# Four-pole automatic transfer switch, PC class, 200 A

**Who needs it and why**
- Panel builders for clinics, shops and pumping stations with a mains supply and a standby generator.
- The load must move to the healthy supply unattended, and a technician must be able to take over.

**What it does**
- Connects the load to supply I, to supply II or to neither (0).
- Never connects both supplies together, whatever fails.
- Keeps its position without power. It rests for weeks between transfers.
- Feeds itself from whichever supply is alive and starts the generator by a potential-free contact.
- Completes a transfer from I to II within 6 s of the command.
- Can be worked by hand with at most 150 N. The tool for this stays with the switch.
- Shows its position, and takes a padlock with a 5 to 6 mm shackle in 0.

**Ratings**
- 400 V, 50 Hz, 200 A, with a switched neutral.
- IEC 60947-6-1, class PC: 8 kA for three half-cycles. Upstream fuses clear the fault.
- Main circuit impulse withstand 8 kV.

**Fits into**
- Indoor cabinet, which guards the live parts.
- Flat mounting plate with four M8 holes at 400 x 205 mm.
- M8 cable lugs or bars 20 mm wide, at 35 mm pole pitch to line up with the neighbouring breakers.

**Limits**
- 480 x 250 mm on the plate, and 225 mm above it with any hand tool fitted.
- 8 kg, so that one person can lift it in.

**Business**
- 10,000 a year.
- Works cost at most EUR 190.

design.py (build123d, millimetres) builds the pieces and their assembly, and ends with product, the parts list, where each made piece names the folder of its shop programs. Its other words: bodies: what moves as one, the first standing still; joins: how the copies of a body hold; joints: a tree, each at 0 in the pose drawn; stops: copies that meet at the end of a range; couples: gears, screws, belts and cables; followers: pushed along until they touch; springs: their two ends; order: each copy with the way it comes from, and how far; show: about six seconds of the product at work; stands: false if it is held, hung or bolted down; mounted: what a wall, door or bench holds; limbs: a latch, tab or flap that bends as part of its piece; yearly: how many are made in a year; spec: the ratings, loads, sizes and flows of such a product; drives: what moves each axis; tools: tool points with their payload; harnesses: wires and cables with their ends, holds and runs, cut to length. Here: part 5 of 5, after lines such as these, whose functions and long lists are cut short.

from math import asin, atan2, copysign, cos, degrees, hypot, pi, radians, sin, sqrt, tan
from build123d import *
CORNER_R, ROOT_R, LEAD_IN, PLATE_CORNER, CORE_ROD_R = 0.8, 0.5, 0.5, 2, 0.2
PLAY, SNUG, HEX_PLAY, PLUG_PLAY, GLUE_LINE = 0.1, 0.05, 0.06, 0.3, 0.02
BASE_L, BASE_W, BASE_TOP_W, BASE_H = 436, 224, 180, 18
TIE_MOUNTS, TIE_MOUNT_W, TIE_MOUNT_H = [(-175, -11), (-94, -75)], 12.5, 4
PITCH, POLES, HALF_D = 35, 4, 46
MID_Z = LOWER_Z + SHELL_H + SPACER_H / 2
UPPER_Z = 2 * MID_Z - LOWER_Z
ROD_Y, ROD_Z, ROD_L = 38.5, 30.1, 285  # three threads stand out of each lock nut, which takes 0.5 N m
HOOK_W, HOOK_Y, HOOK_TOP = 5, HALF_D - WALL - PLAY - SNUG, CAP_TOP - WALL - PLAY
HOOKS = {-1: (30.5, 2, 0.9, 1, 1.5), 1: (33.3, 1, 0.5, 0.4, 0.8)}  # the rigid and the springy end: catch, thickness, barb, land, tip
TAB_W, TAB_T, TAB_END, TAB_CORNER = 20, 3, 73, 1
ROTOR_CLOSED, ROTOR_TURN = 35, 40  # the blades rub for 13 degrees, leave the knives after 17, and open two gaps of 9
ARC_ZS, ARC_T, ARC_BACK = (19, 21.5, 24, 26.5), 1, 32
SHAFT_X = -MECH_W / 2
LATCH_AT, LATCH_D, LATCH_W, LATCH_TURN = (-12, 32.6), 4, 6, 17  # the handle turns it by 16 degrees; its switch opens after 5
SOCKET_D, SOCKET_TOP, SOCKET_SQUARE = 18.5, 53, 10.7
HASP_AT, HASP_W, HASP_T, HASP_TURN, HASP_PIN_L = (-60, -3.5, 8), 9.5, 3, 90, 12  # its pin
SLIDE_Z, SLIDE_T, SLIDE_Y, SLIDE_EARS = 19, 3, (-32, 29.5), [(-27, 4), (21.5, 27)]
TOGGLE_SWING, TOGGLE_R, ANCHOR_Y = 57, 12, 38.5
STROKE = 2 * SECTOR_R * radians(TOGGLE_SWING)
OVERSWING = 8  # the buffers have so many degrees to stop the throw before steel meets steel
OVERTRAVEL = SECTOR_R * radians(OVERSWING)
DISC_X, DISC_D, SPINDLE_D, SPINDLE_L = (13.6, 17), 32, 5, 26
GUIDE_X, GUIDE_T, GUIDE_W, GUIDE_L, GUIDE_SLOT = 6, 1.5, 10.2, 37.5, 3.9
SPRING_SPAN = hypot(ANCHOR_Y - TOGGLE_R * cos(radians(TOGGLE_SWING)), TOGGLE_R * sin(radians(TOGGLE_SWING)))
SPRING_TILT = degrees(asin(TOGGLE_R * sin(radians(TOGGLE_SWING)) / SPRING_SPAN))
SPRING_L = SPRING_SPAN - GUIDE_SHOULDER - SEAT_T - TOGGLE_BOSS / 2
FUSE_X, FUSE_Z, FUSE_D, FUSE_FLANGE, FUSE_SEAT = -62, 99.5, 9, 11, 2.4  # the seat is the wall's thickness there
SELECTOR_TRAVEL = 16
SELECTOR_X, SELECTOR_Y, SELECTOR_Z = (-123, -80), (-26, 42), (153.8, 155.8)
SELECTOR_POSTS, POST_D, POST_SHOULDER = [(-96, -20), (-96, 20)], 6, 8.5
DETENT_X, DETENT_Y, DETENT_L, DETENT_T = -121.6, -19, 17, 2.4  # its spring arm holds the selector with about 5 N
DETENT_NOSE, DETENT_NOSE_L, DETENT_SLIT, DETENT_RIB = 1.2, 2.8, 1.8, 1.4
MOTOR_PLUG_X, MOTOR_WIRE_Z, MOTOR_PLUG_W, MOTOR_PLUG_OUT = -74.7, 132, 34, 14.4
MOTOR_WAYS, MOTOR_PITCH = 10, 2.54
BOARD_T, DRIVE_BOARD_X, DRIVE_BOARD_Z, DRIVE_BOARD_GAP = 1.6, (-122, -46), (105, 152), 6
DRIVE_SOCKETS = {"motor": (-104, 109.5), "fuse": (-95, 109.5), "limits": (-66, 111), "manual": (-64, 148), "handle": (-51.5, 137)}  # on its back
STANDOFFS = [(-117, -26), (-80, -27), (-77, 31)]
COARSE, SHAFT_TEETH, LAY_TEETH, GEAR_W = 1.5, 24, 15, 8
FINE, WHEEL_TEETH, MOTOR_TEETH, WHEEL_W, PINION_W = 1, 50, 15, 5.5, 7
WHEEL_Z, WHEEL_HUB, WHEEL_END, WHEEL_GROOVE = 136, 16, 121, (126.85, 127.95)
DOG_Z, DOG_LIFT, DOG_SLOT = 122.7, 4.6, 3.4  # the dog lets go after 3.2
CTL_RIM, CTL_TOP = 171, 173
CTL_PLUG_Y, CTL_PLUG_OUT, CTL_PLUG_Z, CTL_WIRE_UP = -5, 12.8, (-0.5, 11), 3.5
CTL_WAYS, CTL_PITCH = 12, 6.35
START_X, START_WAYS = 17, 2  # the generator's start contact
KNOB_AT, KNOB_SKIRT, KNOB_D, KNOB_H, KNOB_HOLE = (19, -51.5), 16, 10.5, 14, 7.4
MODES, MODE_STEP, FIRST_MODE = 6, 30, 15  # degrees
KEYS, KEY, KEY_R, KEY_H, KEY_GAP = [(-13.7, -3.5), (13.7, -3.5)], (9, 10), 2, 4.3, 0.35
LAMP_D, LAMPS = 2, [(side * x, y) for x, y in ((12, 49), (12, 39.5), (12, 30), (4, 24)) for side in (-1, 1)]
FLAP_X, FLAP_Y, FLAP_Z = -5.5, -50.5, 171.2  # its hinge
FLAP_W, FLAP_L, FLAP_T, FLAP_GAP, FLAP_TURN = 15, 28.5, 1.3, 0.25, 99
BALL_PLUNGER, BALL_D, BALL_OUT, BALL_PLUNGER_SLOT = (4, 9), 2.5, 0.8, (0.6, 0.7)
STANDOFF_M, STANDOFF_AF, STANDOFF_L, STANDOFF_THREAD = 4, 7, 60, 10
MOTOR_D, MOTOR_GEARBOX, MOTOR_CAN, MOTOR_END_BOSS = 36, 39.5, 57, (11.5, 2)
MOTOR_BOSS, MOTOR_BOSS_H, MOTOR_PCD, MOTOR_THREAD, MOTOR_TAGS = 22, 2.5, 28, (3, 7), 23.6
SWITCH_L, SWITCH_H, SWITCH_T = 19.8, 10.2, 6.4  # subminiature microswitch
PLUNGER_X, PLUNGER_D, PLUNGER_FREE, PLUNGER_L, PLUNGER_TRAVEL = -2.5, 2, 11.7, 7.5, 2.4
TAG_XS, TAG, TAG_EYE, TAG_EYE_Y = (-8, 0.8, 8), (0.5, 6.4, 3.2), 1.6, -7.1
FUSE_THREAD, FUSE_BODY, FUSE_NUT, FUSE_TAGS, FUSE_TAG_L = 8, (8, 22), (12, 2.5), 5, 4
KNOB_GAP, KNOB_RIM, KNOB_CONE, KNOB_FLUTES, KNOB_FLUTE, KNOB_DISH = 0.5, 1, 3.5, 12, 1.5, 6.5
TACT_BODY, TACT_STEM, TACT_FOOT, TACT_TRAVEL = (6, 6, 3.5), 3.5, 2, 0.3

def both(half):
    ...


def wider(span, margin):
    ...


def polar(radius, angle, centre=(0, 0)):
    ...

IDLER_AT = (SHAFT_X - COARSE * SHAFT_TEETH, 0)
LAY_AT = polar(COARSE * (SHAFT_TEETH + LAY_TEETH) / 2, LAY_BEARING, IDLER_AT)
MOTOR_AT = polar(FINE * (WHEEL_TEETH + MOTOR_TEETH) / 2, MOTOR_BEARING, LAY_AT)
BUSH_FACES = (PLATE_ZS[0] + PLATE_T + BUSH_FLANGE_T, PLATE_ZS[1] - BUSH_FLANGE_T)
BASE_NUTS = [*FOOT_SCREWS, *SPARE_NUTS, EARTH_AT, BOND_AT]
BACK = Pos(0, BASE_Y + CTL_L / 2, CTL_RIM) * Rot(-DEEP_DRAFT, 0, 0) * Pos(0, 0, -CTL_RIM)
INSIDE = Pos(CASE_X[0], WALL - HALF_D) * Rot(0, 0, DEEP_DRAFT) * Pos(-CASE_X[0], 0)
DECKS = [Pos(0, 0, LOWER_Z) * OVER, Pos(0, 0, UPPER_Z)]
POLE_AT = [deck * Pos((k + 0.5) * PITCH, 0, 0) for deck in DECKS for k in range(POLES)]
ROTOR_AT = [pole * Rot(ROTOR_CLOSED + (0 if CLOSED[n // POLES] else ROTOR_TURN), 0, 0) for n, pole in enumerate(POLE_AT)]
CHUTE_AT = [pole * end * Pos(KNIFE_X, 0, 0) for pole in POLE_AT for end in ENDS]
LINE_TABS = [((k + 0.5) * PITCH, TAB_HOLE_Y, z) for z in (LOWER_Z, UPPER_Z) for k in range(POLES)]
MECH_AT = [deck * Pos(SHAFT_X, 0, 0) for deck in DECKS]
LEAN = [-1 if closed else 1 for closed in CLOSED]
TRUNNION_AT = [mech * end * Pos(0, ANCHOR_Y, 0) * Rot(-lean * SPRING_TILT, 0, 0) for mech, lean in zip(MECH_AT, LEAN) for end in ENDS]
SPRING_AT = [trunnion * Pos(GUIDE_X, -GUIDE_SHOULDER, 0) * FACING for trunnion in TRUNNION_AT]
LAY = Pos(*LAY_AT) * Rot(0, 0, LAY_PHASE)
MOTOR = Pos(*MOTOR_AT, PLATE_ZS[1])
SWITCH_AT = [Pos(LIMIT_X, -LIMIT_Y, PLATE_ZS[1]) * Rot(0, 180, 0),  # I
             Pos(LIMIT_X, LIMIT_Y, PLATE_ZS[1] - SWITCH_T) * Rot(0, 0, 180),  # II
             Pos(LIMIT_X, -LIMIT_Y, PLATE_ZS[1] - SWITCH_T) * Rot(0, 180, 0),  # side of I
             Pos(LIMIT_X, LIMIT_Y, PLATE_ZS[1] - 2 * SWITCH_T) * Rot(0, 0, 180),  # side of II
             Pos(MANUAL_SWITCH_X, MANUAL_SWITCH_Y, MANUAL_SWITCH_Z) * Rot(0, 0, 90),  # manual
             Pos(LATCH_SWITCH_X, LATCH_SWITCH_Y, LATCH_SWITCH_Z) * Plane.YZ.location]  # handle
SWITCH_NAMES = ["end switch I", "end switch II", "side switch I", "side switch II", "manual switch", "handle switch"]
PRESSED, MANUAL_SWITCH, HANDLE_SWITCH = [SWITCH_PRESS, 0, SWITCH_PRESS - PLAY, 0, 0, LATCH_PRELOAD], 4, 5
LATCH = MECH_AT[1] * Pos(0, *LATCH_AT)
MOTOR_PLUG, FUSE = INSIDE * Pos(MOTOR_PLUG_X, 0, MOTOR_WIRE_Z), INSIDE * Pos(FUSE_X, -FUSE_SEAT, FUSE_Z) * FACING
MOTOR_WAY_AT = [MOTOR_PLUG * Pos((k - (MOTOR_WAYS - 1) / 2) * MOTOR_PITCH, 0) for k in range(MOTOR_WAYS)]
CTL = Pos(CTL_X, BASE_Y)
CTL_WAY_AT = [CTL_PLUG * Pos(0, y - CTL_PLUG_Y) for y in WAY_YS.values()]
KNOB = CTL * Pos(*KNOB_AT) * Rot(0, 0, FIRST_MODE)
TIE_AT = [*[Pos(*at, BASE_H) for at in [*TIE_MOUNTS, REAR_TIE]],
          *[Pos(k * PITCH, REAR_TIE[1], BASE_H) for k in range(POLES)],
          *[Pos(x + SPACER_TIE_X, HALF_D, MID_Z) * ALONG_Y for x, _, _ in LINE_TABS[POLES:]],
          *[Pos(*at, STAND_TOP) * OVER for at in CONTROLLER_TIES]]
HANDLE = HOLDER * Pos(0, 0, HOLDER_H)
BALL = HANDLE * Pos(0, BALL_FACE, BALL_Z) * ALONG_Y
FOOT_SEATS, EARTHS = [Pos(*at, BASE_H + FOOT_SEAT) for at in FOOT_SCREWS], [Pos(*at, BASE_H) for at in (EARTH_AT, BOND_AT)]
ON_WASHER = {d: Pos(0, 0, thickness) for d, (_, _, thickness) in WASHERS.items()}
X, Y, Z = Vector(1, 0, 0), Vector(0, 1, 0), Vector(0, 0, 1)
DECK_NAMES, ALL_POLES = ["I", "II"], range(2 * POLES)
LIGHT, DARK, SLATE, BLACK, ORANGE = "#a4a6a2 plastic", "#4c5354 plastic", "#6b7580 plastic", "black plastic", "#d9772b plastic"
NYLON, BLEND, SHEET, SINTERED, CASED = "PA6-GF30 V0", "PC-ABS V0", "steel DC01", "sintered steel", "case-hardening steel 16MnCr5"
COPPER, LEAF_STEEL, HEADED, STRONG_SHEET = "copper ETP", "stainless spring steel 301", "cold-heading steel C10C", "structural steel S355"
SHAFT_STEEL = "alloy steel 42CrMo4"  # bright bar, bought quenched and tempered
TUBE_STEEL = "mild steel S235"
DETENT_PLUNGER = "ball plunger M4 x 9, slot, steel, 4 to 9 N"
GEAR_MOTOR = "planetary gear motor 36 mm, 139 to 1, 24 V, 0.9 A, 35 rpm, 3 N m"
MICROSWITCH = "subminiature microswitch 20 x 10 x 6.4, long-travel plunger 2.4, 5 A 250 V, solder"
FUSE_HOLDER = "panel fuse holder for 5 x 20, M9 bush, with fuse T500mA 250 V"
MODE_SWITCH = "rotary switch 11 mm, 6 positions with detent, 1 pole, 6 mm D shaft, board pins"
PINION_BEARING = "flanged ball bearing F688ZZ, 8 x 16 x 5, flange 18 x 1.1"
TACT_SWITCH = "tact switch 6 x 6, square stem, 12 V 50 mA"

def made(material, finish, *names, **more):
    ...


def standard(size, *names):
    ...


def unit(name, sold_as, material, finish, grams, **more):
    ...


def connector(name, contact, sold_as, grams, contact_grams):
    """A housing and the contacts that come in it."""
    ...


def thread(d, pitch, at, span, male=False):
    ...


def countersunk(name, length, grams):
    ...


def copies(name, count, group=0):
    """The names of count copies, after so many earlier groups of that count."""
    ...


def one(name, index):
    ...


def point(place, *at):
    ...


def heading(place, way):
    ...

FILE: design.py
def put(names, way=None, travel=40):
    step = {"put": [names] if isinstance(names, str) else names}
    return {**step, "from": way, "travel": travel} if way is not None else step


def group(name, steps, way=None, travel=40):
    """Built aside, then put in as one."""
    return [{"group": name, "steps": steps}, put("@" + name, way, travel)]


pieces = {
    **made(SHEET, "#b9bdbe paint", "Base"),
    **made(STRONG_SHEET, "#a4a6a2 paint", "Stand"),
    **made(NYLON, LIGHT, "Window shell", "Vent shell", "Outer mechanism shell", "Inner mechanism shell", "Rotor", "Arc cheek"),
    **made(NYLON, DARK, "Foot", "Right end plate", "Left end plate", "Pole spacer", "Mechanism spacer", "Mechanism floor", "Pole cap", "Mechanism cap"),
    **made("PC V0", "clear", "Window", "Flap"),
    **made("PET", "white plastic", "Pole strip", "Mechanism strip"),
    **made(COPPER, "silver", "Fixed contact", "Contact blade"),
    **made(LEAF_STEEL, "stainless steel", "Contact leaf", flexible=True),
    **made(SHEET, "zinc steel", "Arc plate", "Lower gear plate", "Upper gear plate", "Pinion bridge"),
    **made(STRONG_SHEET, "zinc steel", "Frame plate"),
    **made(CASED, "blackened steel", "Slide", "Rack", "Spring guide"),
    **made(CASED, "blackened steel", "Toggle pin", set=True),
    **made(HEADED, "zinc steel", "Pillar"),
    **made(HEADED, "blackened steel", "Trunnion"),
    **made(SINTERED, "steel", "Crank", "Toggle disc", "Output hub", "Shaft gear", "Lay pinion", "Dog wheel", "Motor pinion"),
    **made(SHAFT_STEEL, "zinc steel", "Main shaft", "Idler shaft", "Lay shaft"),
    **made(TUBE_STEEL, "zinc steel", "Lower idler spacer", "Upper idler spacer"),
    **made("rubber PU", "black rubber", "Buffer"),
    **made("spring steel", "blackened steel", "Toggle spring", "Dog spring", "Spring seat"),
    **made(SINTERED, "zinc steel", "Handle socket", "Handle spigot"),
    **made("ABS", BLACK, "Flag drum"),
    **made(NYLON, BLACK, "Handle", "Handle latch"),
    **made("steel C45", "blackened steel", "Hasp"),
    **made("acetal (POM)", BLACK, "Handle holder"),
    **made("ABS", "#c8202a plastic", "On flag", folder="flag"),
    **made("ABS", "#2f9a55 plastic", "Off flag", folder="flag"),
    **made(BLEND, DARK, "Motor case", "Motor lid"),
    **made("acetal (POM)", LIGHT, "Selector", "Cam"),
    **made(BLEND, LIGHT, "Controller case"),
    **made(BLEND, SLATE, "Controller face"),
    **made("ABS", "#e6de55 plastic", "Alarm key", folder="key"),
    **made("ABS", "#4fb87c plastic", "Run key", folder="key"),
    **made("FR4", "green plastic", "Drive board", "Power board", "Logic board"),
    **standard("CLINCH M3", "Stand nut"),
    **standard("CLINCH M5", "Base nut"),
    **standard("ISO7089 M3", "Stand washer"),
    **standard("ISO7089 M4", "Rod washer", "Selector washer"),
    **standard("ISO7089 M5", "Earth washer", "Foot washer"),
    **standard("ISO7089 M8", "Terminal washer"),
    **standard("ISO4017 M5x12", "Earth bolt"),
    **standard("ISO4017 M8x25", "Terminal bolt"),
    **standard("ISO4032 M3", "Holder nut"),
    **standard("ISO10511 M4", "Rod nut"),
    **standard("ISO4032 M8", "Terminal nut"),
    **standard("ISO7045 M2x16", "Limit switch screw"),  # this screw and the next three are set in thread locker
    **standard("ISO7045 M3x8", "Motor screw"),
    **standard("ISO7045 M3x20", "Bridge screw"),
    **standard("ISO7045 M4x8", "Standoff screw"),
    **standard("ISO7045 M3x12", "Stand screw"),
    **standard("ISO7045 M5x25", "Foot screw"),
    **standard("TAPPING 2.2x12", "Manual switch screw", "Handle switch screw"),
    **standard("TAPPING 2.9x9.5", "Selector screw"),
    **standard("TAPPING 2.9x13", "Shell screw"),
    **standard("TAPPING 2.9x22", "Board screw"),
    **standard(f"ROD M4x{ROD_L}", "Tie rod"),
    **standard("ORING 3x1.5", "Friction ring"),
    **standard("ORING 1.5x1", "Flap ring"),
    **unit("Earth spring washer", "spring lock washer M5, DIN 127 B, 5.1 x 9.2 x 1.2", "spring steel", "zinc steel", 0.4),
    **unit("Foot spring washer", "spring lock washer M5, DIN 127 B, 5.1 x 9.2 x 1.2", "spring steel", "zinc steel", 0.4),
    **unit("Stand spring washer", "spring lock washer M3, DIN 127 B, 3.1 x 6.2 x 0.8", "spring steel", "zinc steel", 0.11),
    **unit("Conical washer", "conical spring washer M8, DIN 6796, 8.4 x 18 x 2", "spring steel", "zinc steel", 3.1),
    **unit("Cross pin", "slotted spring pin ISO 8752 3 x 16, heavy duty, 6.32 kN", "spring steel", "blackened steel", 0.528),
    **unit("Hasp pin", "slotted spring pin ISO 8752 3 x 12, heavy duty, 6.32 kN", "spring steel", "blackened steel", 0.393),
    **unit("Ball plunger", DETENT_PLUNGER, "mild steel", "blackened steel", 0.67, threads=[thread(BALL_PLUNGER[0], 0.7, (0, 0), (-BALL_PLUNGER[1], 0), True)]),
    **unit("Ball plunger ball", DETENT_PLUNGER, "hardened steel", "steel", 0.064),
    **unit("Blade pin", "centre-grooved pin ISO 8742 3 x 16", "steel", "zinc steel", 0.9),
    **unit("Padlock staple", "hardened dowel pin 2 m6 x 10, steel, ISO 8734", "hardened steel, 60 HRC", "steel", 0.25),
    **unit("Dog pin", "hardened dowel pin 3 m6 x 16, steel, ISO 8734", "hardened steel, 60 HRC", "steel", 0.89),
    **unit("Toggle spindle", "hardened dowel pin 5 m6 x 26, steel, ISO 8734", "hardened steel, 60 HRC", "steel", 4),
    **unit("Bearing outer ring", PINION_BEARING, "bearing steel 100Cr6", "steel", 3.1),
    **unit("Bearing inner ring", PINION_BEARING, "bearing steel 100Cr6", "steel", 1.4),
    **unit("Bridge spacer", "round spacer M3 x 12, bore 3.2, outside 6, steel", "steel", "zinc steel", 1.9),
    **unit("Wheel circlip", "shaft circlip DIN 471 16 x 1, groove 15.2 x 1.1", "spring steel", "blackened steel", 0.756),
    **unit("Tie mount", "adhesive cable tie mount 12.5 x 12.5", "PA6", BLACK, 0.3),
    **unit("Standoff", "hexagon standoff M4 x 60, female-female, 7 across flats, brass", "brass", "brass", 20, threads=[thread(4, 0.7, (0, 0), span) for span in ((0, STANDOFF_THREAD), (STANDOFF_L, STANDOFF_L - STANDOFF_THREAD))]),
    **unit("Wheel bush", "flanged sintered bush 16 x 20 x 8, flange 24 x 4", "sintered bronze", "bronze", 9.6),
    **unit("Lay bush", "flanged sintered bush 8 x 12 x 8, flange 16 x 2", "sintered bronze", "bronze", 4.6),
    **unit("Idler bush", "flanged sintered bush 6 x 10 x 6, flange 14 x 2", "sintered bronze", "bronze", 3),
    **unit("Motor gearbox", GEAR_MOTOR, "steel and zinc", "steel", 182, threads=[thread(3, 0.5, polar(MOTOR_PCD / 2, 45 + 90 * k), (0, -MOTOR_THREAD[1])) for k in range(4)]),
    **unit("Motor can", GEAR_MOTOR, "zinc steel", "zinc steel", 215),
    **unit("Motor shaft", GEAR_MOTOR, "steel C45", "steel", 11),
    **unit("Microswitch", MICROSWITCH, "PBT", BLACK, 1.3),
    **unit("Microswitch terminals", MICROSWITCH, "brass", "silver", 0.28),
    **unit("Microswitch plunger", MICROSWITCH, "PBT", "red plastic", 0.02),
    **unit("Board post", "solder-on threaded spacer M3 x 6", "brass", "tin", 0.9, threads=[thread(3, 0.5, (0, 0), (0, DRIVE_BOARD_GAP))]),
    **countersunk("Front screw", 8, 0.5),
    **countersunk("Stand base screw", 8, 0.5),
    **countersunk("Holder screw", 8, 0.5),
    **connector("Operator header", "pin", "flanged board header, 10 ways at 2.54, 160 V 6 A", 1.2, 0.04),
    **connector("Operator plug", "terminal", "flanged screw terminal plug, 10 ways at 2.54, 160 V 6 A", 4, 0.4),
    **unit("Fuse holder", FUSE_HOLDER, "PBT", BLACK, 5, threads=[thread(FUSE_D, 0.75, (0, 0), (0, -FUSE_THREAD), True)]),
    **unit("Fuse holder nut", FUSE_HOLDER, "PBT", BLACK, 0.3, threads=[thread(FUSE_D, 0.75, (0, 0), (0, FUSE_NUT[1]))]),
    **unit("Light pipe", "press-in light pipe 2 x 8", "PC", "white plastic", 0.03),
    **unit("Supply module", "potted power supply module 230 V to 24 V, 1.3 A, 30 W, constant-current limit, board pins", "PBT", BLACK, 70),
    **connector("Controller header", "pin", "angled board header, 12 ways at 6.35, 630 V", 5, 0.13),
    **connector("Controller plug", "terminal", "screw terminal plug, 12 ways at 6.35, 630 V", 14, 0.8),
    **connector("Start header", "pin", "angled board header, 2 ways at 6.35, 630 V", 1, 0.13),
    **unit("Stacking connector", "board stacking connector 2 x 8 at 2.54, 12 high", "PBT", BLACK, 2),
    **unit("Board spacer", "round spacer M3 x 12, bore 3.2, outside 6, nylon", "PA6", "white plastic", 0.3),
    **unit("Mode switch", MODE_SWITCH, "PBT", BLACK, 2),
    **unit("Mode switch shaft", MODE_SWITCH, "aluminium", "aluminium", 1.2),
    **unit("Knob", "control knob for shaft 6 mm D, 10.5 x 14, skirt 16, black", "ABS", BLACK, 1.2),
    **unit("Tact switch", TACT_SWITCH, "PBT", BLACK, 0.25),
    **unit("Tact stem", TACT_SWITCH, "PBT", BLACK, 0.06),
}

bodies = {
    "frame": ["Base-1"],
    "main shaft": ["Main shaft-1", "Handle socket-1", "Flag drum-1", "Cross pin-1", "Shaft gear-1", *copies("Crank", 2), *copies("On flag", 2), *copies("Off flag", 2)],
    "idler": ["Idler shaft-1", "Shaft gear-2", "Cam-1", "Lower idler spacer-1", "Upper idler spacer-1"],
    "dog wheel": ["Dog wheel-1", "Wheel circlip-1"],
    "dog": ["Lay shaft-1", "Lay pinion-1", "Cross pin-2", "Dog pin-1"],
    "motor": ["Motor shaft-1", "Motor pinion-1", "Bearing inner ring-1"],
    "selector": ["Selector-1"],
    "knob": ["Mode switch shaft-1", "Knob-1"],
    "flap": ["Flap-1"],
    "hasp": ["Hasp-1"],
    "latch": ["Handle latch-1"],
    "alarm key": ["Tact stem-1", "Alarm key-1"],
    "run key": ["Tact stem-2", "Run key-1"],
    **{name: [one("Microswitch plunger", n)] for n, name in enumerate(SWITCH_NAMES)},
}


def joint(name, kind, at, axis, travel=None, on="frame", **more):
    return {"name": name, "type": kind, "on": on, "moves": name, "at": at, "axis": axis, **({"range": sorted(travel)} if travel else {}), **more}


joints = [
    joint("main shaft", "hinge", [SHAFT_X, 0, MID_Z], Z, [0, 180]),  # I at 0, off at 90, II at 180
    joint("idler", "hinge", [*IDLER_AT, MID_Z], Z),
    joint("dog wheel", "hinge", [*LAY_AT, WHEEL_Z], Z),
    joint("dog", "slide", [*LAY_AT, DOG_Z], -Z, [0, DOG_LIFT + 0.6], on="dog wheel"),  # pushed down, it also turns free of the wheel
    joint("motor", "hinge", [*MOTOR_AT, WHEEL_Z], Z),
    joint("selector", "slide", [*SELECTOR_POSTS[0], SELECTOR_Z[1]], -Y, [0, SELECTOR_TRAVEL], holds_by=["Lay shaft-1", "Selector-1"]),
    joint("knob", "hinge", point(KNOB, 0, 0, CTL_TOP), Z, [0, (MODES - 1) * MODE_STEP], holds_by=["Mode switch-1", "Mode switch shaft-1"]),
    joint("flap", "hinge", point(CTL, FLAP_X, FLAP_Y, FLAP_Z), Y, [0, FLAP_TURN], holds_by=["Flap ring-1", "Flap-1"]),
    joint("hasp", "hinge", point(HANDLE, *HASP_AT), heading(HANDLE, -Y), [0, HASP_TURN], holds_by=["Friction ring-1", "Hasp-1"]),
    joint("latch", "hinge", LATCH.position, X, [0, LATCH_TURN], holds_by=[one("Microswitch plunger", HANDLE_SWITCH), "Handle latch-1"]),  # the switch's spring lifts it against the cap
    *[joint(name, "slide", point(CTL, *at, CTL_TOP), -Z, [0, TACT_TRAVEL]) for name, at in zip(("alarm key", "run key"), KEYS)],
    *[joint(name, "slide", point(at, PLUNGER_X, PLUNGER_FREE, SWITCH_T / 2), heading(at, -Y), [-pressed, PLUNGER_TRAVEL - pressed]) for name, at, pressed in zip(SWITCH_NAMES, SWITCH_AT, PRESSED)],
]
stops = [{"joint": name, "at": at, "between": pair}
         for name, travel, pair in (("selector", SELECTOR_TRAVEL, ["Selector-1", "Motor lid-1"]), ("flap", FLAP_TURN, ["Flap-1", "Controller face-1"]), ("hasp", HASP_TURN, ["Hasp-1", "Handle-1"]))
         for at in (0, travel)]
stops += [{"joint": "latch", "at": at, "between": ["Handle latch-1", name]} for at, name in ((0, "Mechanism cap-1"), (LATCH_TURN, "Outer mechanism shell-2"))]
limbs = [{"name": "detent", "of": "Selector-1", "at": [DETENT_X + DETENT_T / 2, DETENT_Y + DETENT_L, SELECTOR_Z[0]], "axis": Z, "range": [0, degrees(DETENT_SLIT / (DETENT_L + DETENT_NOSE_L / 2))],
          "box": [[SELECTOR_X[0], SELECTOR_Y[0], SELECTOR_Z[0] - PLAY], [DETENT_X + DETENT_T + PLAY, DETENT_Y + DETENT_L - PLAY, SELECTOR_Z[1] + PLAY]]}]
followers = [{"joint": "dog", "between": ["Lay shaft-1", "Selector-1"], "toward": -1},
             {"joint": "detent", "between": ["detent", "Motor lid-1"], "toward": -1},
             *[{"joint": name, "between": [one("Microswitch plunger", n), cam], "toward": -1}
               for n, (name, cam) in enumerate(zip(SWITCH_NAMES, 4 * ["Cam-1"] + ["Selector-1", "Handle latch-1"]))]]
springs = [{"copy": "Dog spring-1", "from": ["frame", [*LAY_AT, BUSH_FACES[0]]], "to": ["dog", [*LAY_AT, MID_Z - GEAR_W / 2]]}]

for d, deck in enumerate(DECK_NAMES):
    opening = -LEAN[d]
    bodies[f"slide {deck}"] = [one("Slide", d), one("Rack", d)]
    bodies[f"toggle {deck}"] = [one("Toggle disc", d), one("Toggle spindle", d), *copies("Toggle pin", 2, d)]
    bodies[f"rotors {deck}"] = [one("Output hub", d), *copies("Rotor", POLES, d), *copies("Blade pin", POLES, d), *copies("Contact blade", 2 * POLES, d), *copies("Contact leaf", 2 * POLES, d)]
    joints += [joint(f"slide {deck}", "slide", point(MECH_AT[d], 0, 0, SLIDE_Z), heading(MECH_AT[d], -Y), wider((0, opening * STROKE), OVERTRAVEL)),
               joint(f"toggle {deck}", "hinge", point(MECH_AT[d], DISC_X[0], 0, 0), X, wider((0, opening * 2 * TOGGLE_SWING), OVERSWING)),
               joint(f"rotors {deck}", "hinge", point(DECKS[d], POLES * PITCH / 2, 0, 0), X, [0, opening * ROTOR_TURN])]
    followers += [{"joint": f"slide {deck}", "between": [one("Slide", d), one("Crank", d)], "pushed": True},
                  {"joint": f"toggle {deck}", "between": [one("Toggle disc", d), one("Rack", d)], "pushed": True},
                  {"joint": f"rotors {deck}", "between": [one("Output hub", d), one("Toggle disc", d)], "pushed": True}]
    stops += [{"joint": f"slide {deck}", "at": at, "between": [one("Slide", d), one("Frame plate", 2 * d)]} for at in wider((0, opening * STROKE), OVERTRAVEL)]
    stops += [{"joint": f"rotors {deck}", "at": at, "between": [one("Output hub", d), name]} for at, name in zip(sorted((0, opening * ROTOR_TURN)), copies("Buffer", 2, d))]
    for n in (2 * d, 2 * d + 1):
        rocker, seat = f"guide {n + 1}", f"seat {n + 1}"
        bodies[rocker], bodies[seat] = [one("Trunnion", n), one("Spring guide", n)], [one("Spring seat", n), one("Toggle spring", n)]
        joints += [joint(rocker, "hinge", point(TRUNNION_AT[n], GUIDE_X, 0, 0), X, [0, -2 * opening * SPRING_TILT]),
                   joint(seat, "slide", point(SPRING_AT[n], 0, 0, SPRING_L), heading(SPRING_AT[n], -Z), [0, SPRING_SPAN - ANCHOR_Y + TOGGLE_R + LEAD_IN], on=rocker)]
        followers += [{"joint": rocker, "between": [one("Spring guide", n), one("Toggle pin", n)], "pushed": True},
                      {"joint": seat, "between": [one("Spring seat", n), one("Toggle pin", n)], "toward": -1}]
        springs.append({"copy": one("Toggle spring", n), "from": [rocker, SPRING_AT[n].position], "to": [seat, point(SPRING_AT[n], 0, 0, SPRING_L)]})

OPERATOR_HEADER = ["Operator header-1", *copies("Operator header pin", MOTOR_WAYS)]
OPERATOR_PLUG = ["Operator plug-1", *copies("Operator plug terminal", MOTOR_WAYS)]
CONTROLLER_HEADER = ["Controller header-1", *copies("Controller header pin", CTL_WAYS)]
CONTROLLER_PLUG = ["Controller plug-1", *copies("Controller plug terminal", CTL_WAYS)]
START_HEADER = ["Start header-1", *copies("Start header pin", START_WAYS)]

joins = [
    *[[name, "Base-1", "press"] for name in copies("Stand nut", 4) + copies("Base nut", len(BASE_NUTS))],  # clinched
    *[[name, one("Stand", k), "press"] for k in (0, 1) for name in copies("Stand nut", 2, 2 + k)],  # clinched
    *[[name, seat, "glue"] for name, seat in zip(copies("Tie mount", len(TIE_AT)), 7 * ["Base-1"] + copies("Pole spacer", POLES) + 2 * ["Controller case-1"])],
    *[[one("Pole cap", n), one("Window shell", n), "snap"] for n in ALL_POLES],
    *[[one("Blade pin", n), one("Rotor", n), "press"] for n in ALL_POLES],
    *[[plate, side, "press"] for n in range(len(CHUTE_AT)) for plate in copies("Arc plate", len(ARC_ZS), n) for side in copies("Arc cheek", 2, n)],
    *[[name, one("Pole cap", POLES + k), "glue"] for k in range(POLES) for name in copies("Pole strip", 2, k)],
    *[[name, "Mechanism cap-1", "glue"] for name in copies("Mechanism strip", 2)],
    ["Mechanism floor-1", "Outer mechanism shell-1", "snap"],
    ["Mechanism cap-1", "Outer mechanism shell-2", "snap"],
    ["Mechanism cap-1", "Padlock staple-1", "overmould"],
    ["Handle-1", "Handle spigot-1", "overmould"],
    ["Hasp pin-1", "Handle-1", "press"],
    ["Ball plunger ball-1", "Handle holder-1", "snap"],
    ["Cross pin-1", "Main shaft-1", "press"],
    ["Flag drum-1", "Handle socket-1", "glue"],
    *[[name, "Flag drum-1", "glue"] for name in copies("On flag", 2) + copies("Off flag", 2)],
    *[[name, plate, "press"] for d in (0, 1) for name in copies("Pillar", 4, d) for plate in copies("Frame plate", 2, d)],
    *[[one("Rack", d), one("Slide", d), "weld"] for d in (0, 1)],
    *[[one("Toggle spindle", d), one("Toggle disc", d), "press"] for d in (0, 1)],
    *[[name, one("Toggle disc", d), "stake"] for d in (0, 1) for name in copies("Toggle pin", 2, d)],
    *[[one("Spring guide", n), one("Trunnion", n), "weld"] for n in range(len(TRUNNION_AT))],
    *[[name, "Motor shaft-1", "glue"] for name in ("Motor pinion-1", "Bearing inner ring-1")],
    ["Bearing outer ring-1", "Pinion bridge-1", "press"],
    ["Cross pin-2", "Lay shaft-1", "press"],
    ["Dog pin-1", "Lay shaft-1", "press"],
    ["Wheel circlip-1", "Dog wheel-1", "snap"],  # opened with pliers
    ["Cam-1", "Idler shaft-1", "press"],
    ["Wheel bush-1", "Upper gear plate-1", "press"],
    ["Lay bush-1", "Lower gear plate-1", "press"],
    ["Idler bush-1", "Lower gear plate-1", "press"],
    ["Idler bush-2", "Upper gear plate-1", "press"],
    *[[name, "Drive board-1", "solder"] for name in [*OPERATOR_HEADER, *copies("Board post", 2)]],
    *[[f"{name} plug-1", f"{name} header-1", "press"] for name in ("Operator", "Controller")],  # their contacts' springs hold them, and the operator's two lock screws
    *[[name, "Power board-1", "solder"] for name in [*copies("Supply module", 2), *CONTROLLER_HEADER, *START_HEADER, "Stacking connector-1"]],  # the stacking connector's other half is soldered to the logic board
    *[[name, "Logic board-1", "solder"] for name in ["Mode switch-1", *copies("Tact switch", 2)]],
    ["Controller face-1", "Controller case-1", "snap"],
    ["Flap-1", "Controller face-1", "snap"],
    *[[name, "Controller face-1", "press"] for name in copies("Light pipe", len(LAMPS))],
    ["Knob-1", "Mode switch shaft-1", "press"],
    ["Alarm key-1", "Tact stem-1", "press"],
    ["Run key-1", "Tact stem-2", "press"],
]


def whole_switch(n):
    return [one(name, n) for name in ("Microswitch", "Microswitch terminals", "Microswitch plunger")]


def chute_steps(n, up):
    left, right = copies("Arc cheek", 2, n)
    return group(f"chute {n + 1}", [put(left), put(copies("Arc plate", len(ARC_ZS), n), X, 10), put(right, X, 10)], up)


def pole_steps(n):
    up, along = heading(POLE_AT[n], Z), heading(ROTOR_AT[n], Y)
    rotor_steps = [put(one("Rotor", n)), put(copies("Contact blade", 2, n), along, 50), put(copies("Contact leaf", 2, n), along, 50), put(one("Blade pin", n), X, 30)]
    over, under = copies("Terminal washer", 2, n)
    swing_cap = {"put": [one("Pole cap", n)], "turn": {"at": point(POLE_AT[n], 0, -HOOK_Y, HOOKS[-1][0]), "axis": X, "angle": 6}, "path": [heading(POLE_AT[n], -Y), up * 15]}
    return [put(one("Vent shell", n)), *chute_steps(2 * n + 1, up), put(one("Fixed contact", 2 * n), up), *group(f"rotor {n + 1}", rotor_steps, up, 50),
            put(one("Fixed contact", 2 * n + 1), up), *chute_steps(2 * n, up), put(one("Window shell", n), up), put(copies("Shell screw", 2, n), -up, 45), put(one("Window", n), up, 15), swing_cap,
            *([put(copies("Pole strip", 2, n - POLES), up, 5)] if n >= POLES else []),
            put(over, Z), put(one("Terminal bolt", n), Z, 65), put(under, -Z), put(one("Conical washer", n), -Z), put(one("Terminal nut", n), -Z)]


def strut_steps(n):
    inward = heading(SPRING_AT[n], Z)
    return group(f"strut {n + 1}", [put(one("Trunnion", n)), put(one("Spring guide", n), X, 20), put(one("Toggle spring", n), inward), put(one("Spring seat", n), inward)], -inward, 10)


def mechanism_steps(d):
    up = heading(MECH_AT[d], Z)
    right, left = copies("Frame plate", 2, d)
    toggle = [put(one("Toggle disc", d)), put([one("Toggle spindle", d), *copies("Toggle pin", 2, d)], -X, 20), *strut_steps(2 * d), *strut_steps(2 * d + 1),
              *group(f"slide {d + 1}", [put(one("Slide", d)), put(one("Rack", d), -up, 10)], up, 25)]
    cassette = [put(right), put(copies("Pillar", 4, d), -X, 10), put(one("Output hub", d), X, 15), put(copies("Buffer", 2, d), -X, 40),
                *group(f"toggle {d + 1}", toggle, -X, 60), put(left, -X, 10)]
    return [put(one("Inner mechanism shell", d)), *group(f"cassette {d + 1}", cassette, up), put(one("Crank", d), up, 15), put(one("Outer mechanism shell", d), up),
            *([put("Mechanism floor-1", up, 20)] if d == 0 else [])]


def column_steps(k):
    return [*group(f"pole {k + 1}", pole_steps(k)), put(one("Pole spacer", k), Z, 15), *group(f"pole {POLES + k + 1}", pole_steps(POLES + k), Z, 15)]


OUTWARD, REARWARD = heading(INSIDE, -Y), heading(BACK, Y)
handle_steps = [put("Handle spigot-1"), put("Handle-1", REARWARD, 35), put(["Ball plunger-1", "Ball plunger ball-1"], heading(BALL, -Z), 35),
                put("Hasp-1", -REARWARD, 25), put("Friction ring-1", -REARWARD, 25), put("Hasp pin-1", heading(HANDLE, Y), 30)]
idler_steps = [put("Idler shaft-1"), put("Cam-1", Z, 25), *[put(name, -Z, 60) for name in ("Upper idler spacer-1", "Shaft gear-2", "Lower idler spacer-1")]]
lay_steps = [put("Lay shaft-1"), put("Lay pinion-1", -Z, 50), put(["Cross pin-2", "Dog pin-1"], heading(LAY, Y), 30)]
gear_frame_steps = [
    put("Upper gear plate-1"), put("Idler bush-2", -Z, 10), put("Wheel bush-1", Z, 10), put(["Motor gearbox-1", "Motor can-1", "Motor shaft-1"], -Z, 30), put("Motor screw-1", Z, 30),
    put(copies("Standoff", 3), -Z, 110), put(copies("Standoff screw", 3, 1), Z, 30), put("Dog wheel-1", Z), put("Wheel circlip-1", -Z, 110), put("Motor pinion-1", Z, 20),
    put(copies("Bridge spacer", 3), Z, 20), *group("bridge", [put("Pinion bridge-1"), put(["Bearing outer ring-1", "Bearing inner ring-1"], -Z, 10)], Z, 15), put(copies("Bridge screw", 3), Z, 30),
    *group("lay shaft", lay_steps, -Z, 130), *group("idler", idler_steps, -Z, 110),
    *[put(whole_switch(n), way) for n, way in enumerate(2 * (-Y, Y))], put(copies("Limit switch screw", 4), -Z, 110), put("Dog spring-1", -Z, 65),
    *group("lower plate", [put("Lower gear plate-1"), put(["Lay bush-1", "Idler bush-1"], Z, 10)], -Z, 50), put(copies("Standoff screw", 3), -Z, 55),
    *group("drive board", [put("Drive board-1"), put(OPERATOR_HEADER, OUTWARD, 10), put(copies("Board post", 2), OUTWARD, 10)], -Y, 10)]
lid_steps = [put("Motor lid-1"), put("Selector-1", -Z, 30), put(copies("Selector washer", 2), -Z, 10), put(copies("Selector screw", 2), -Z, 20), put(whole_switch(MANUAL_SWITCH), -Z, 15),
             put(copies("Manual switch screw", 2), -Z, 20)]
operator_steps = [
    put("Motor case-1"), put("Fuse holder-1", OUTWARD, 30), {"put": ["Fuse holder nut-1"], "path": [-OUTWARD * 30, -X * 80]},
    put(whole_switch(HANDLE_SWITCH), -X, 80), put(copies("Handle switch screw", 2), -X, 85), *group("gear frame", gear_frame_steps, -X, 95), put(copies("Front screw", 2), OUTWARD, 15), *group("motor lid", lid_steps, -X, 95)]
shaft_steps = [put("Handle socket-1"), put("Flag drum-1", -Z, 25), put("Main shaft-1", -Z, 15), put("Cross pin-1", Y, 30), put(copies("On flag", 2), Z, 20), put(copies("Off flag", 2), Z, 20)]
cap_steps = [put("Padlock staple-1"), put("Mechanism cap-1", Z, 20), put(copies("Mechanism strip", 2), Z, 20)]
switch_steps = [
    *group("mechanism I", mechanism_steps(0)), put("Shaft gear-1", Z, 15), put("Mechanism spacer-1", Z, 20), *group("mechanism II", mechanism_steps(1), Z, 15),
    *group("main shaft", shaft_steps, Z, 150), put("Handle latch-1", -Y, 40), *group("mechanism cap", cap_steps, Z),
    *[step for k in range(POLES) for step in group(f"column {k + 1}", column_steps(k), X, 20)],
    put("Right end plate-1", X, 15), *group("operator", operator_steps, -X, 20), put("Left end plate-1", -X, 15), put(copies("Tie rod", 6), X, ROD_L + 10),
    *[put(copies(name, 6, end), way, 15) for end, way in enumerate((-X, X)) for name in ("Rod washer", "Rod nut")]]
face_steps = [
    put("Controller face-1"), put(copies("Light pipe", len(LAMPS)), Z, 15), *group("flap", [put("Flap-1"), put("Flap ring-1", Y, 5)], Z, 10),
    *group("logic board", [put("Logic board-1"), put(["Mode switch-1", "Mode switch shaft-1"], Z, 10), *[put([one("Tact switch", k), one("Tact stem", k)], Z, 25) for k in (0, 1)],
                           put(["Alarm key-1", "Run key-1"], Z, 20)], -Z, 25),
    put(copies("Board spacer", 4), -Z, 15),
    *group("power board", [put("Power board-1"), put(copies("Supply module", 2), -Z, 10), *[put(names, Z, 10) for names in (CONTROLLER_HEADER, START_HEADER, "Stacking connector-1")]], -Z, 20),
    put(copies("Board screw", 4), -Z, 50), put("Knob-1", Z, 15)]
controller_steps = [put("Controller case-1"), put("Handle holder-1", REARWARD, 10), put(copies("Holder screw", 2), REARWARD, 35), {"put": copies("Holder nut", 2), "path": [-REARWARD * 8, Z * 40]},
                    *group("controller face", face_steps, Z, 55), put(copies("Tie mount", len(TIE_AT))[-2:], -Z, 10)]
order = [
    put("Base-1"), put(copies("Stand nut", 4) + copies("Base nut", len(BASE_NUTS)), -Z, 25), put(copies("Tie mount", 7), Z, 10),
    *group("switch", switch_steps, Z, 20), put(copies("Foot", 2), -Y, 10), put(copies("Foot", 2, 1), Y, 10), *[put(copies(name, 4), Z, 150) for name in ("Foot washer", "Foot spring washer")],
    put(copies("Foot screw", 4), Z, 175),
    *[put(name, Z, 20) for k in (0, 1) for name in (*copies("Earth washer", 2, k), one("Earth spring washer", k), one("Earth bolt", k))],
    *[step for k in (0, 1) for step in group(f"stand {k + 1}", [put(one("Stand", k)), put(copies("Stand nut", 2, 2 + k), -Z, 10)], Z, 170)], put(copies("Stand base screw", 4), Z, 20),
    *group("controller", controller_steps, Z, 80), *[put(copies(name, 4), Z, 90) for name in ("Stand washer", "Stand spring washer", "Stand screw")],
    put(copies("Tie mount", len(TIE_AT))[7:-2], Y, 35), put(CONTROLLER_PLUG, X, 15), put(OPERATOR_PLUG, OUTWARD, 15), *group("handle", handle_steps, REARWARD, 30)]

# Supplies: sources I and II, each 400/230 V 50 Hz, reach the controller from the line tabs (plug ways 1, 2, 4, 5 and 6 to 9; 0.3 A at most).
# The sources meet only at their neutrals, on ways 5 and 6. Way 10, the 24 V side's return, is earthed and screens the command ways from the mains (PELV).
# The plug's 4 mm between ways are good for an impulse of 4 kV; it is pulled for dielectric tests of the main circuit.
# L1 and N of each source feed a supply module through a fuse T1A and 10 ohm, which keep a short within what the fuse breaks;
# diodes join their 24 V, 1.3 A. A regulator makes 5 V for the logic board.
# Loads: the gear motor (24 V, 0.45 A over a run, 0.9 A at its rated torque) runs from the drive board's relays, which the four cam switches steer;
# the manual switch and the handle switch break its return. Stalled, it takes 1.2 A; the controller cuts it off after 10 s, and failing that the fuse T500mA.
# Ways 11 and 12 call for I and II, both together for 0.
LINES, SENSE_WAYS = ["N", "L1", "L2", "L3"], [5, 1, 2, 4, 6, 9, 8, 7]
SENSE_NETS = [f"{line}_{deck}" for deck in DECK_NAMES for line in LINES]
COMMAND_WAYS, OPERATOR_NETS = {"GND": 10, "GO_I": 11, "GO_II": 12}, {6: "GND", 7: "GO_I", 8: "GO_II", 10: "FE"}
LIMIT_NETS = [("GO_I", "LIMIT_I"), ("GO_II", "LIMIT_II"), ("COIL_I", "SIDES"), ("COIL_II", "SIDES")]
TAIL_LENGTHS, TRUNK_STEP, FERRULE_L, MARKER_L = [62, 75], PITCH + 2, 5, 9


def controller_way(way, up=0):
    """The mouth of a way of the controller's plug."""
    return point(CTL_WAY_AT[way - 1], CTL_PLUG_OUT, 0, CTL_WIRE_UP + up)


def add_tail(loom, name, terminal, mouth, out, lean, fan):
    """A wire's ferrule, its marker sleeve, which bends from out to lean, and its way to the fan where the loom's sleeve ends."""
    lean = Vector(lean).normalized()
    half_bend = radians(out.get_angle(lean)) / 2
    marker = mouth + out * FERRULE_L + (out + lean).normalized() * (MARKER_L * sin(half_bend) / half_bend - 0.1)
    loom["ends"][name] = {"on": terminal, "by": "ferrule", "at": mouth, "out": out}
    loom["holds"][f"{name} marker"] = {"at": marker, "along": lean}
    loom["runs"] += [{"via": [name, MARKER_L, f"{name} marker"], "cover": "white sleeve"},
                     [f"{name} marker", round(1.08 * (marker - Vector(loom["holds"][fan]["at"])).length), fan]]


def tie(n, lift, aside=0, along=X):
    return {f"tie {n}": {"tie": f"Tie mount-{n}", "at": point(TIE_AT[n - 1], 0, aside, TIE_MOUNT_H + lift), "along": along}}


def sleeved(*via):
    return {"via": list(via), "cover": "sleeve"}


def board_socket(name):
    return {"board": "Drive board-1", "ref": f"J{list(DRIVE_SOCKETS).index(name) + 2}"}

def solder_tags(copy, first, second, out):
    return {"on": copy, "by": "solder", "at": (first + second) / 2, "out": out, "pins": {"1": first, "2": second}}


def switch_tags(n, out):
    """The common and the break contact of a microswitch."""
    return solder_tags(one("Microswitch terminals", n), *[point(SWITCH_AT[n], x, TAG_EYE_Y, SWITCH_T / 2) for x in TAG_XS[::2]], out)


def lead_pair(name, socket, tags, via, nets, size, amps, dressed=True, **more):
    return {"name": name, "after": "@drive board", "ends": {"board": socket, "tags": tags}, "runs": [{"via": ["board", *via, "tags"], "dressed": dressed}],
            "wires": [[net, f"board.{k + 1}", f"tags.{k + 1}", f"{size} {colour}", amps] for k, (net, colour) in enumerate(nets.items())], **more}


operator_wiring = [
    lead_pair("Motor leads", board_socket("motor"), solder_tags("Motor can-1", *[point(MOTOR, x, 0, -MOTOR_GEARBOX - MOTOR_CAN - 4) for x in both(MOTOR_TAGS / 2)], -Y),
              [25, "tie", 110, [-108, -38, 69], [-106, -25, 38]], {"MOTOR_A": "red", "MOTOR_B": "black"}, "AWG22", 1.2, False,
              holds={"tie": {"tie": "Standoff-1", "at": [STANDOFFS[0][0] + 5.2, STANDOFFS[0][1], MID_Z], "along": -Z}}),
    lead_pair("Fuse leads", board_socket("fuse"), solder_tags("Fuse holder-1", *[point(FUSE, x, 0, -FUSE_BODY[1] - FUSE_TAG_L / 2) for x in both(FUSE_TAGS / 2)], Z),
              [92, [-95, -24, 98], [-93, -34, 79], [-74, -34, 77], [-72, -27, 88], [-71, -30, 102]], {"+24V": "red", "FUSED": "brown"}, "AWG22", 1.2),  # plugged in while the gear frame stands 35 out of the case
    lead_pair("Manual switch leads", board_socket("manual"), switch_tags(MANUAL_SWITCH, X), [56, [-63, -1, 146], [-48, 3, 143]], {"GND": "black", "SELECTED": "grey"}, "AWG24", 1.2),
    lead_pair("Handle switch leads", board_socket("handle"), switch_tags(HANDLE_SWITCH, -Z), [56, [-48, -14, 135], [-48, 4, 138], [-55, 4, 138], [-55, -6, 137]], {"SELECTED": "grey", "AUTO": "white"}, "AWG24", 1.2),
    {"name": "Limit switch loom", "after": "Limit switch screw-1",
     "ends": {"board": {**board_socket("limits"), "after": "@drive board"}, **{name: switch_tags(n, out) for n, (name, out) in enumerate(zip(SWITCH_NAMES, (-Y, Y, -Z, -Z)))}},
     "holds": {"fork": {"at": [-69, -13, 110], "along": Y}, "tie": {"tie": "Standoff-3", "at": [STANDOFFS[2][0] + 5.4, STANDOFFS[2][1], 111], "along": Z}},
     "runs": [["board", 16, "fork"], {"via": ["fork", 51, [-71, 10, 112], [-72, 24, 103], "tie"], "dressed": True},
              ["fork", 35, "end switch I"], ["fork", 24, "side switch I"], ["tie", 25, "end switch II"], ["tie", 20, "side switch II"]],
     "wires": [[net, f"board.{2 * n + k + 1}", f"{name}.{k + 1}", f"AWG24 {colour}", 0.05]
               for n, (name, colour) in enumerate(zip(SWITCH_NAMES, ("orange", "violet", "white", "yellow"))) for k, net in enumerate(LIMIT_NETS[n])]}]

# Sleeved all the way and under 1 m long, the sense wires need no fuse at the tabs (IEC 61439-1, 8.6.4). Behind the poles each source has a branch of its own, clear of the arc vents.
sense_loom = {
    "name": "Sense loom",
    "ends": {f"tab {n + 1}": {"on": one("Terminal bolt", n), "by": "ring M8", "at": [x, y, z + TAB_T / 2], "out": Y, "row": Z} for n, (x, y, z) in enumerate(LINE_TABS)},
    "holds": {"fan": {"at": [-149, 3, 136], "along": [-0.45, 0.45, -0.75]}, **tie(12, 4.5, along=-X), **tie(1, 5, 2), **tie(3, 4.5),
              **{name: hold for n in ALL_POLES for name, hold in tie(4 + n, 3.5 - 0.5 * (n % POLES)).items()}},
    "runs": [sleeved("fan", 66, [-166, 19, 114], "tie 12", 137, [-216, 20, 84], [-221, 2, 50], [-200, -8, 29],
                     "tie 1", 146, [-160, 4, 26], [-153, 31, 24], [-149, 62, 24], [-133, 78, 24], "tie 3"),
             sleeved("tie 3", 97, "tie 4", TRUNK_STEP, "tie 5", TRUNK_STEP, "tie 6", TRUNK_STEP, "tie 7"),
             sleeved("tie 3", 146, [-40, 60, 47], [-6, 54, 80], "tie 8", TRUNK_STEP, "tie 9", TRUNK_STEP, "tie 10", TRUNK_STEP, "tie 11"),
             *[[f"tie {4 + n}", TAIL_LENGTHS[n // POLES], [x + aside, 74, z - 27], [x + aside / 3, 88, z - 10], f"tab {n + 1}"]
               for n, ((x, y, z), aside) in enumerate(zip(LINE_TABS, POLES * [-4] + POLES * [14]))]],
    "wires": []}
for n, way in enumerate(SENSE_WAYS):
    add_tail(sense_loom, f"way {way}", CONTROLLER_PLUG[way], controller_way(way), X, (1, (way - 5.5) / 7, -0.1), "fan")
    sense_loom["wires"].append([SENSE_NETS[n], f"way {way}.1", f"tab {n + 1}.1", f"0.5 mm2 {('black', 'blue')[n // POLES]} 600 V", 0.3])

command_loom = {
    "name": "Command loom",
    "ends": {"earth": {"on": "Earth bolt-2", "by": "ring M5", "at": point(EARTHS[1] * ON_WASHER[5], 0, 0, 0), "out": -Y, "row": Z}},
    "holds": {"controller fan": {"at": [-162, -34, 131], "along": [-0.4, 0.3, -1]}, "operator fan": {"at": [-71, -70, 106], "along": [0.2, 0, 1]},
              "earth fork": {"at": [-217, -28, 82], "along": [-0.3, 0, -1]}, **tie(13, 3, along=-X), **tie(1, 2.5, -5, [1, -0.4, 0]), **tie(2, 3, 0, [1, 0, 0.6])},
    "runs": [sleeved("controller fan", 47, [-172, -29, 111], "tie 13", 37, "earth fork", 98, [-222, -22, 48], [-202, -14, 26],
                     "tie 1", 119, [-161, -28, 24], [-148, -60, 22], [-136, -76, 22], [-117, -77, 22],
                     "tie 2", 88, [-85, -72, 42], [-78, -68, 72], "operator fan"),
             ["earth fork", 100, [-236, -20, 40], "earth"]],
    "wires": [["PE>GND", "earth.1", "bond.1", "0.5 mm2 green-yellow 600 V"], ["PE>FE", "earth.1", "pin 10.1", "0.5 mm2 black 600 V"]]}  # the operator has a functional earth
for start, way, up in [*[(f"way {way}", way, net == "GND") for net, way in COMMAND_WAYS.items()], ("bond", COMMAND_WAYS["GND"], -1)]:  # the earth bond shares a twin ferrule with the return
    add_tail(command_loom, start, CONTROLLER_PLUG[way], controller_way(way, up), X, (0.7 + 0.15 * up, -0.1, -0.7), "controller fan")
for pin, net in OPERATOR_NETS.items():
    add_tail(command_loom, f"pin {pin}", OPERATOR_PLUG[pin], point(MOTOR_WAY_AT[pin - 1], 0, -MOTOR_PLUG_OUT, 0), -Y, (0, -0.3, -1), "operator fan")
    if net in COMMAND_WAYS:
        command_loom["wires"].append([net, f"way {COMMAND_WAYS[net]}.1", f"pin {pin}.1", "0.5 mm2 black 600 V", 1.3])

product = {
    "name": "Automatic transfer switch, PC class, four poles, 200 A",
    "yearly": 10000,
    "pieces": pieces,
    "bodies": bodies,
    "joins": joins,
    "joints": joints,
    "limbs": limbs,
    "stops": stops,
    "followers": followers,
    "springs": springs,
    "couples": [{"follows": "idler", "drive": "main shaft", "ratio": -1, "between": ["Shaft gear-2", "Shaft gear-1"]},
                {"follows": "dog wheel", "drive": "idler", "ratio": -SHAFT_TEETH / LAY_TEETH, "between": ["Lay pinion-1", "Shaft gear-2"]},
                {"follows": "motor", "drive": "dog wheel", "ratio": -WHEEL_TEETH / MOTOR_TEETH, "between": ["Motor pinion-1", "Dog wheel-1"]}],
    # 3 N m through 5.33 to 1 at 90%; the ballast's 1.2 A limit the peak. With friction 0.12 opening and closing take up to 12 N m; behind its ballast the motor averages 30 rpm.
    "drives": [{"joint": "main shaft", "by": ["Motor gearbox-1", "Motor shaft-1"], "rated": 14.4, "peak": 20, "speed": 34, "brake": False}],
    "tools": [{"on": "Handle socket-1", "at": [SHAFT_X, 0, UPPER_Z + SOCKET_TOP], "payload_kg": 0.25}],  # the emergency handle and a padlock
    "harnesses": [sense_loom, command_loom, *operator_wiring],
    "order": order,
    "show": [{"move": {"main shaft": 90}, "seconds": 2.7}, {"move": {"main shaft": 180}, "seconds": 2.7}, {"move": {"main shaft": 0}, "seconds": 5.4, "steady": True},
             {"move": {"selector": SELECTOR_TRAVEL, "flap": 95, "knob": 90}, "seconds": 0.6}, {"move": {"selector": 0, "flap": 0, "knob": 0}, "seconds": 0.6}],
    "stands": False,
    "mounted": ["Base-1"],
    # The 8 kV hold for the main circuit, with the controller's plug pulled.
    # The 8 kA hold for three half-cycles, as IEC 60947-6-1 asks of this size; they warm the contacts' narrowest section by 7 K.
    "spec": {"volts": 400, "amps": 200, "hz": 50, "ka": 8, "bil_kv": 8, "watts_lost": 20, "cooling": "AN", "ip": 0, "grams": 7000, "size": [BASE_L, BASE_W, CTL_TOP + KNOB_GAP + KNOB_H],
             "swap": {"pull": Z, "grip": "Base-1", "release": "four M8 bolts", "live": False, "tools": True},
             "mates": [[one("Fixed contact", 2 * n + n // POLES), "lug M8", [x, -y, z + TAB_T / 2], -Z] for n, (x, y, z) in enumerate(LINE_TABS)],
             "loads": [{"on": "Fixed contact-16", "newtons": 351, "way": -Y}],  # pull-out force of a 95 mm2 cable, IEC 60947-1
             "work": [{"drive": "main shaft", "by": "motor", "out": "rotors II", "travel": ROTOR_TURN, "newtons": 2200, "rated": 14400}]},  # friction of 16 blade tips at 23 N
}
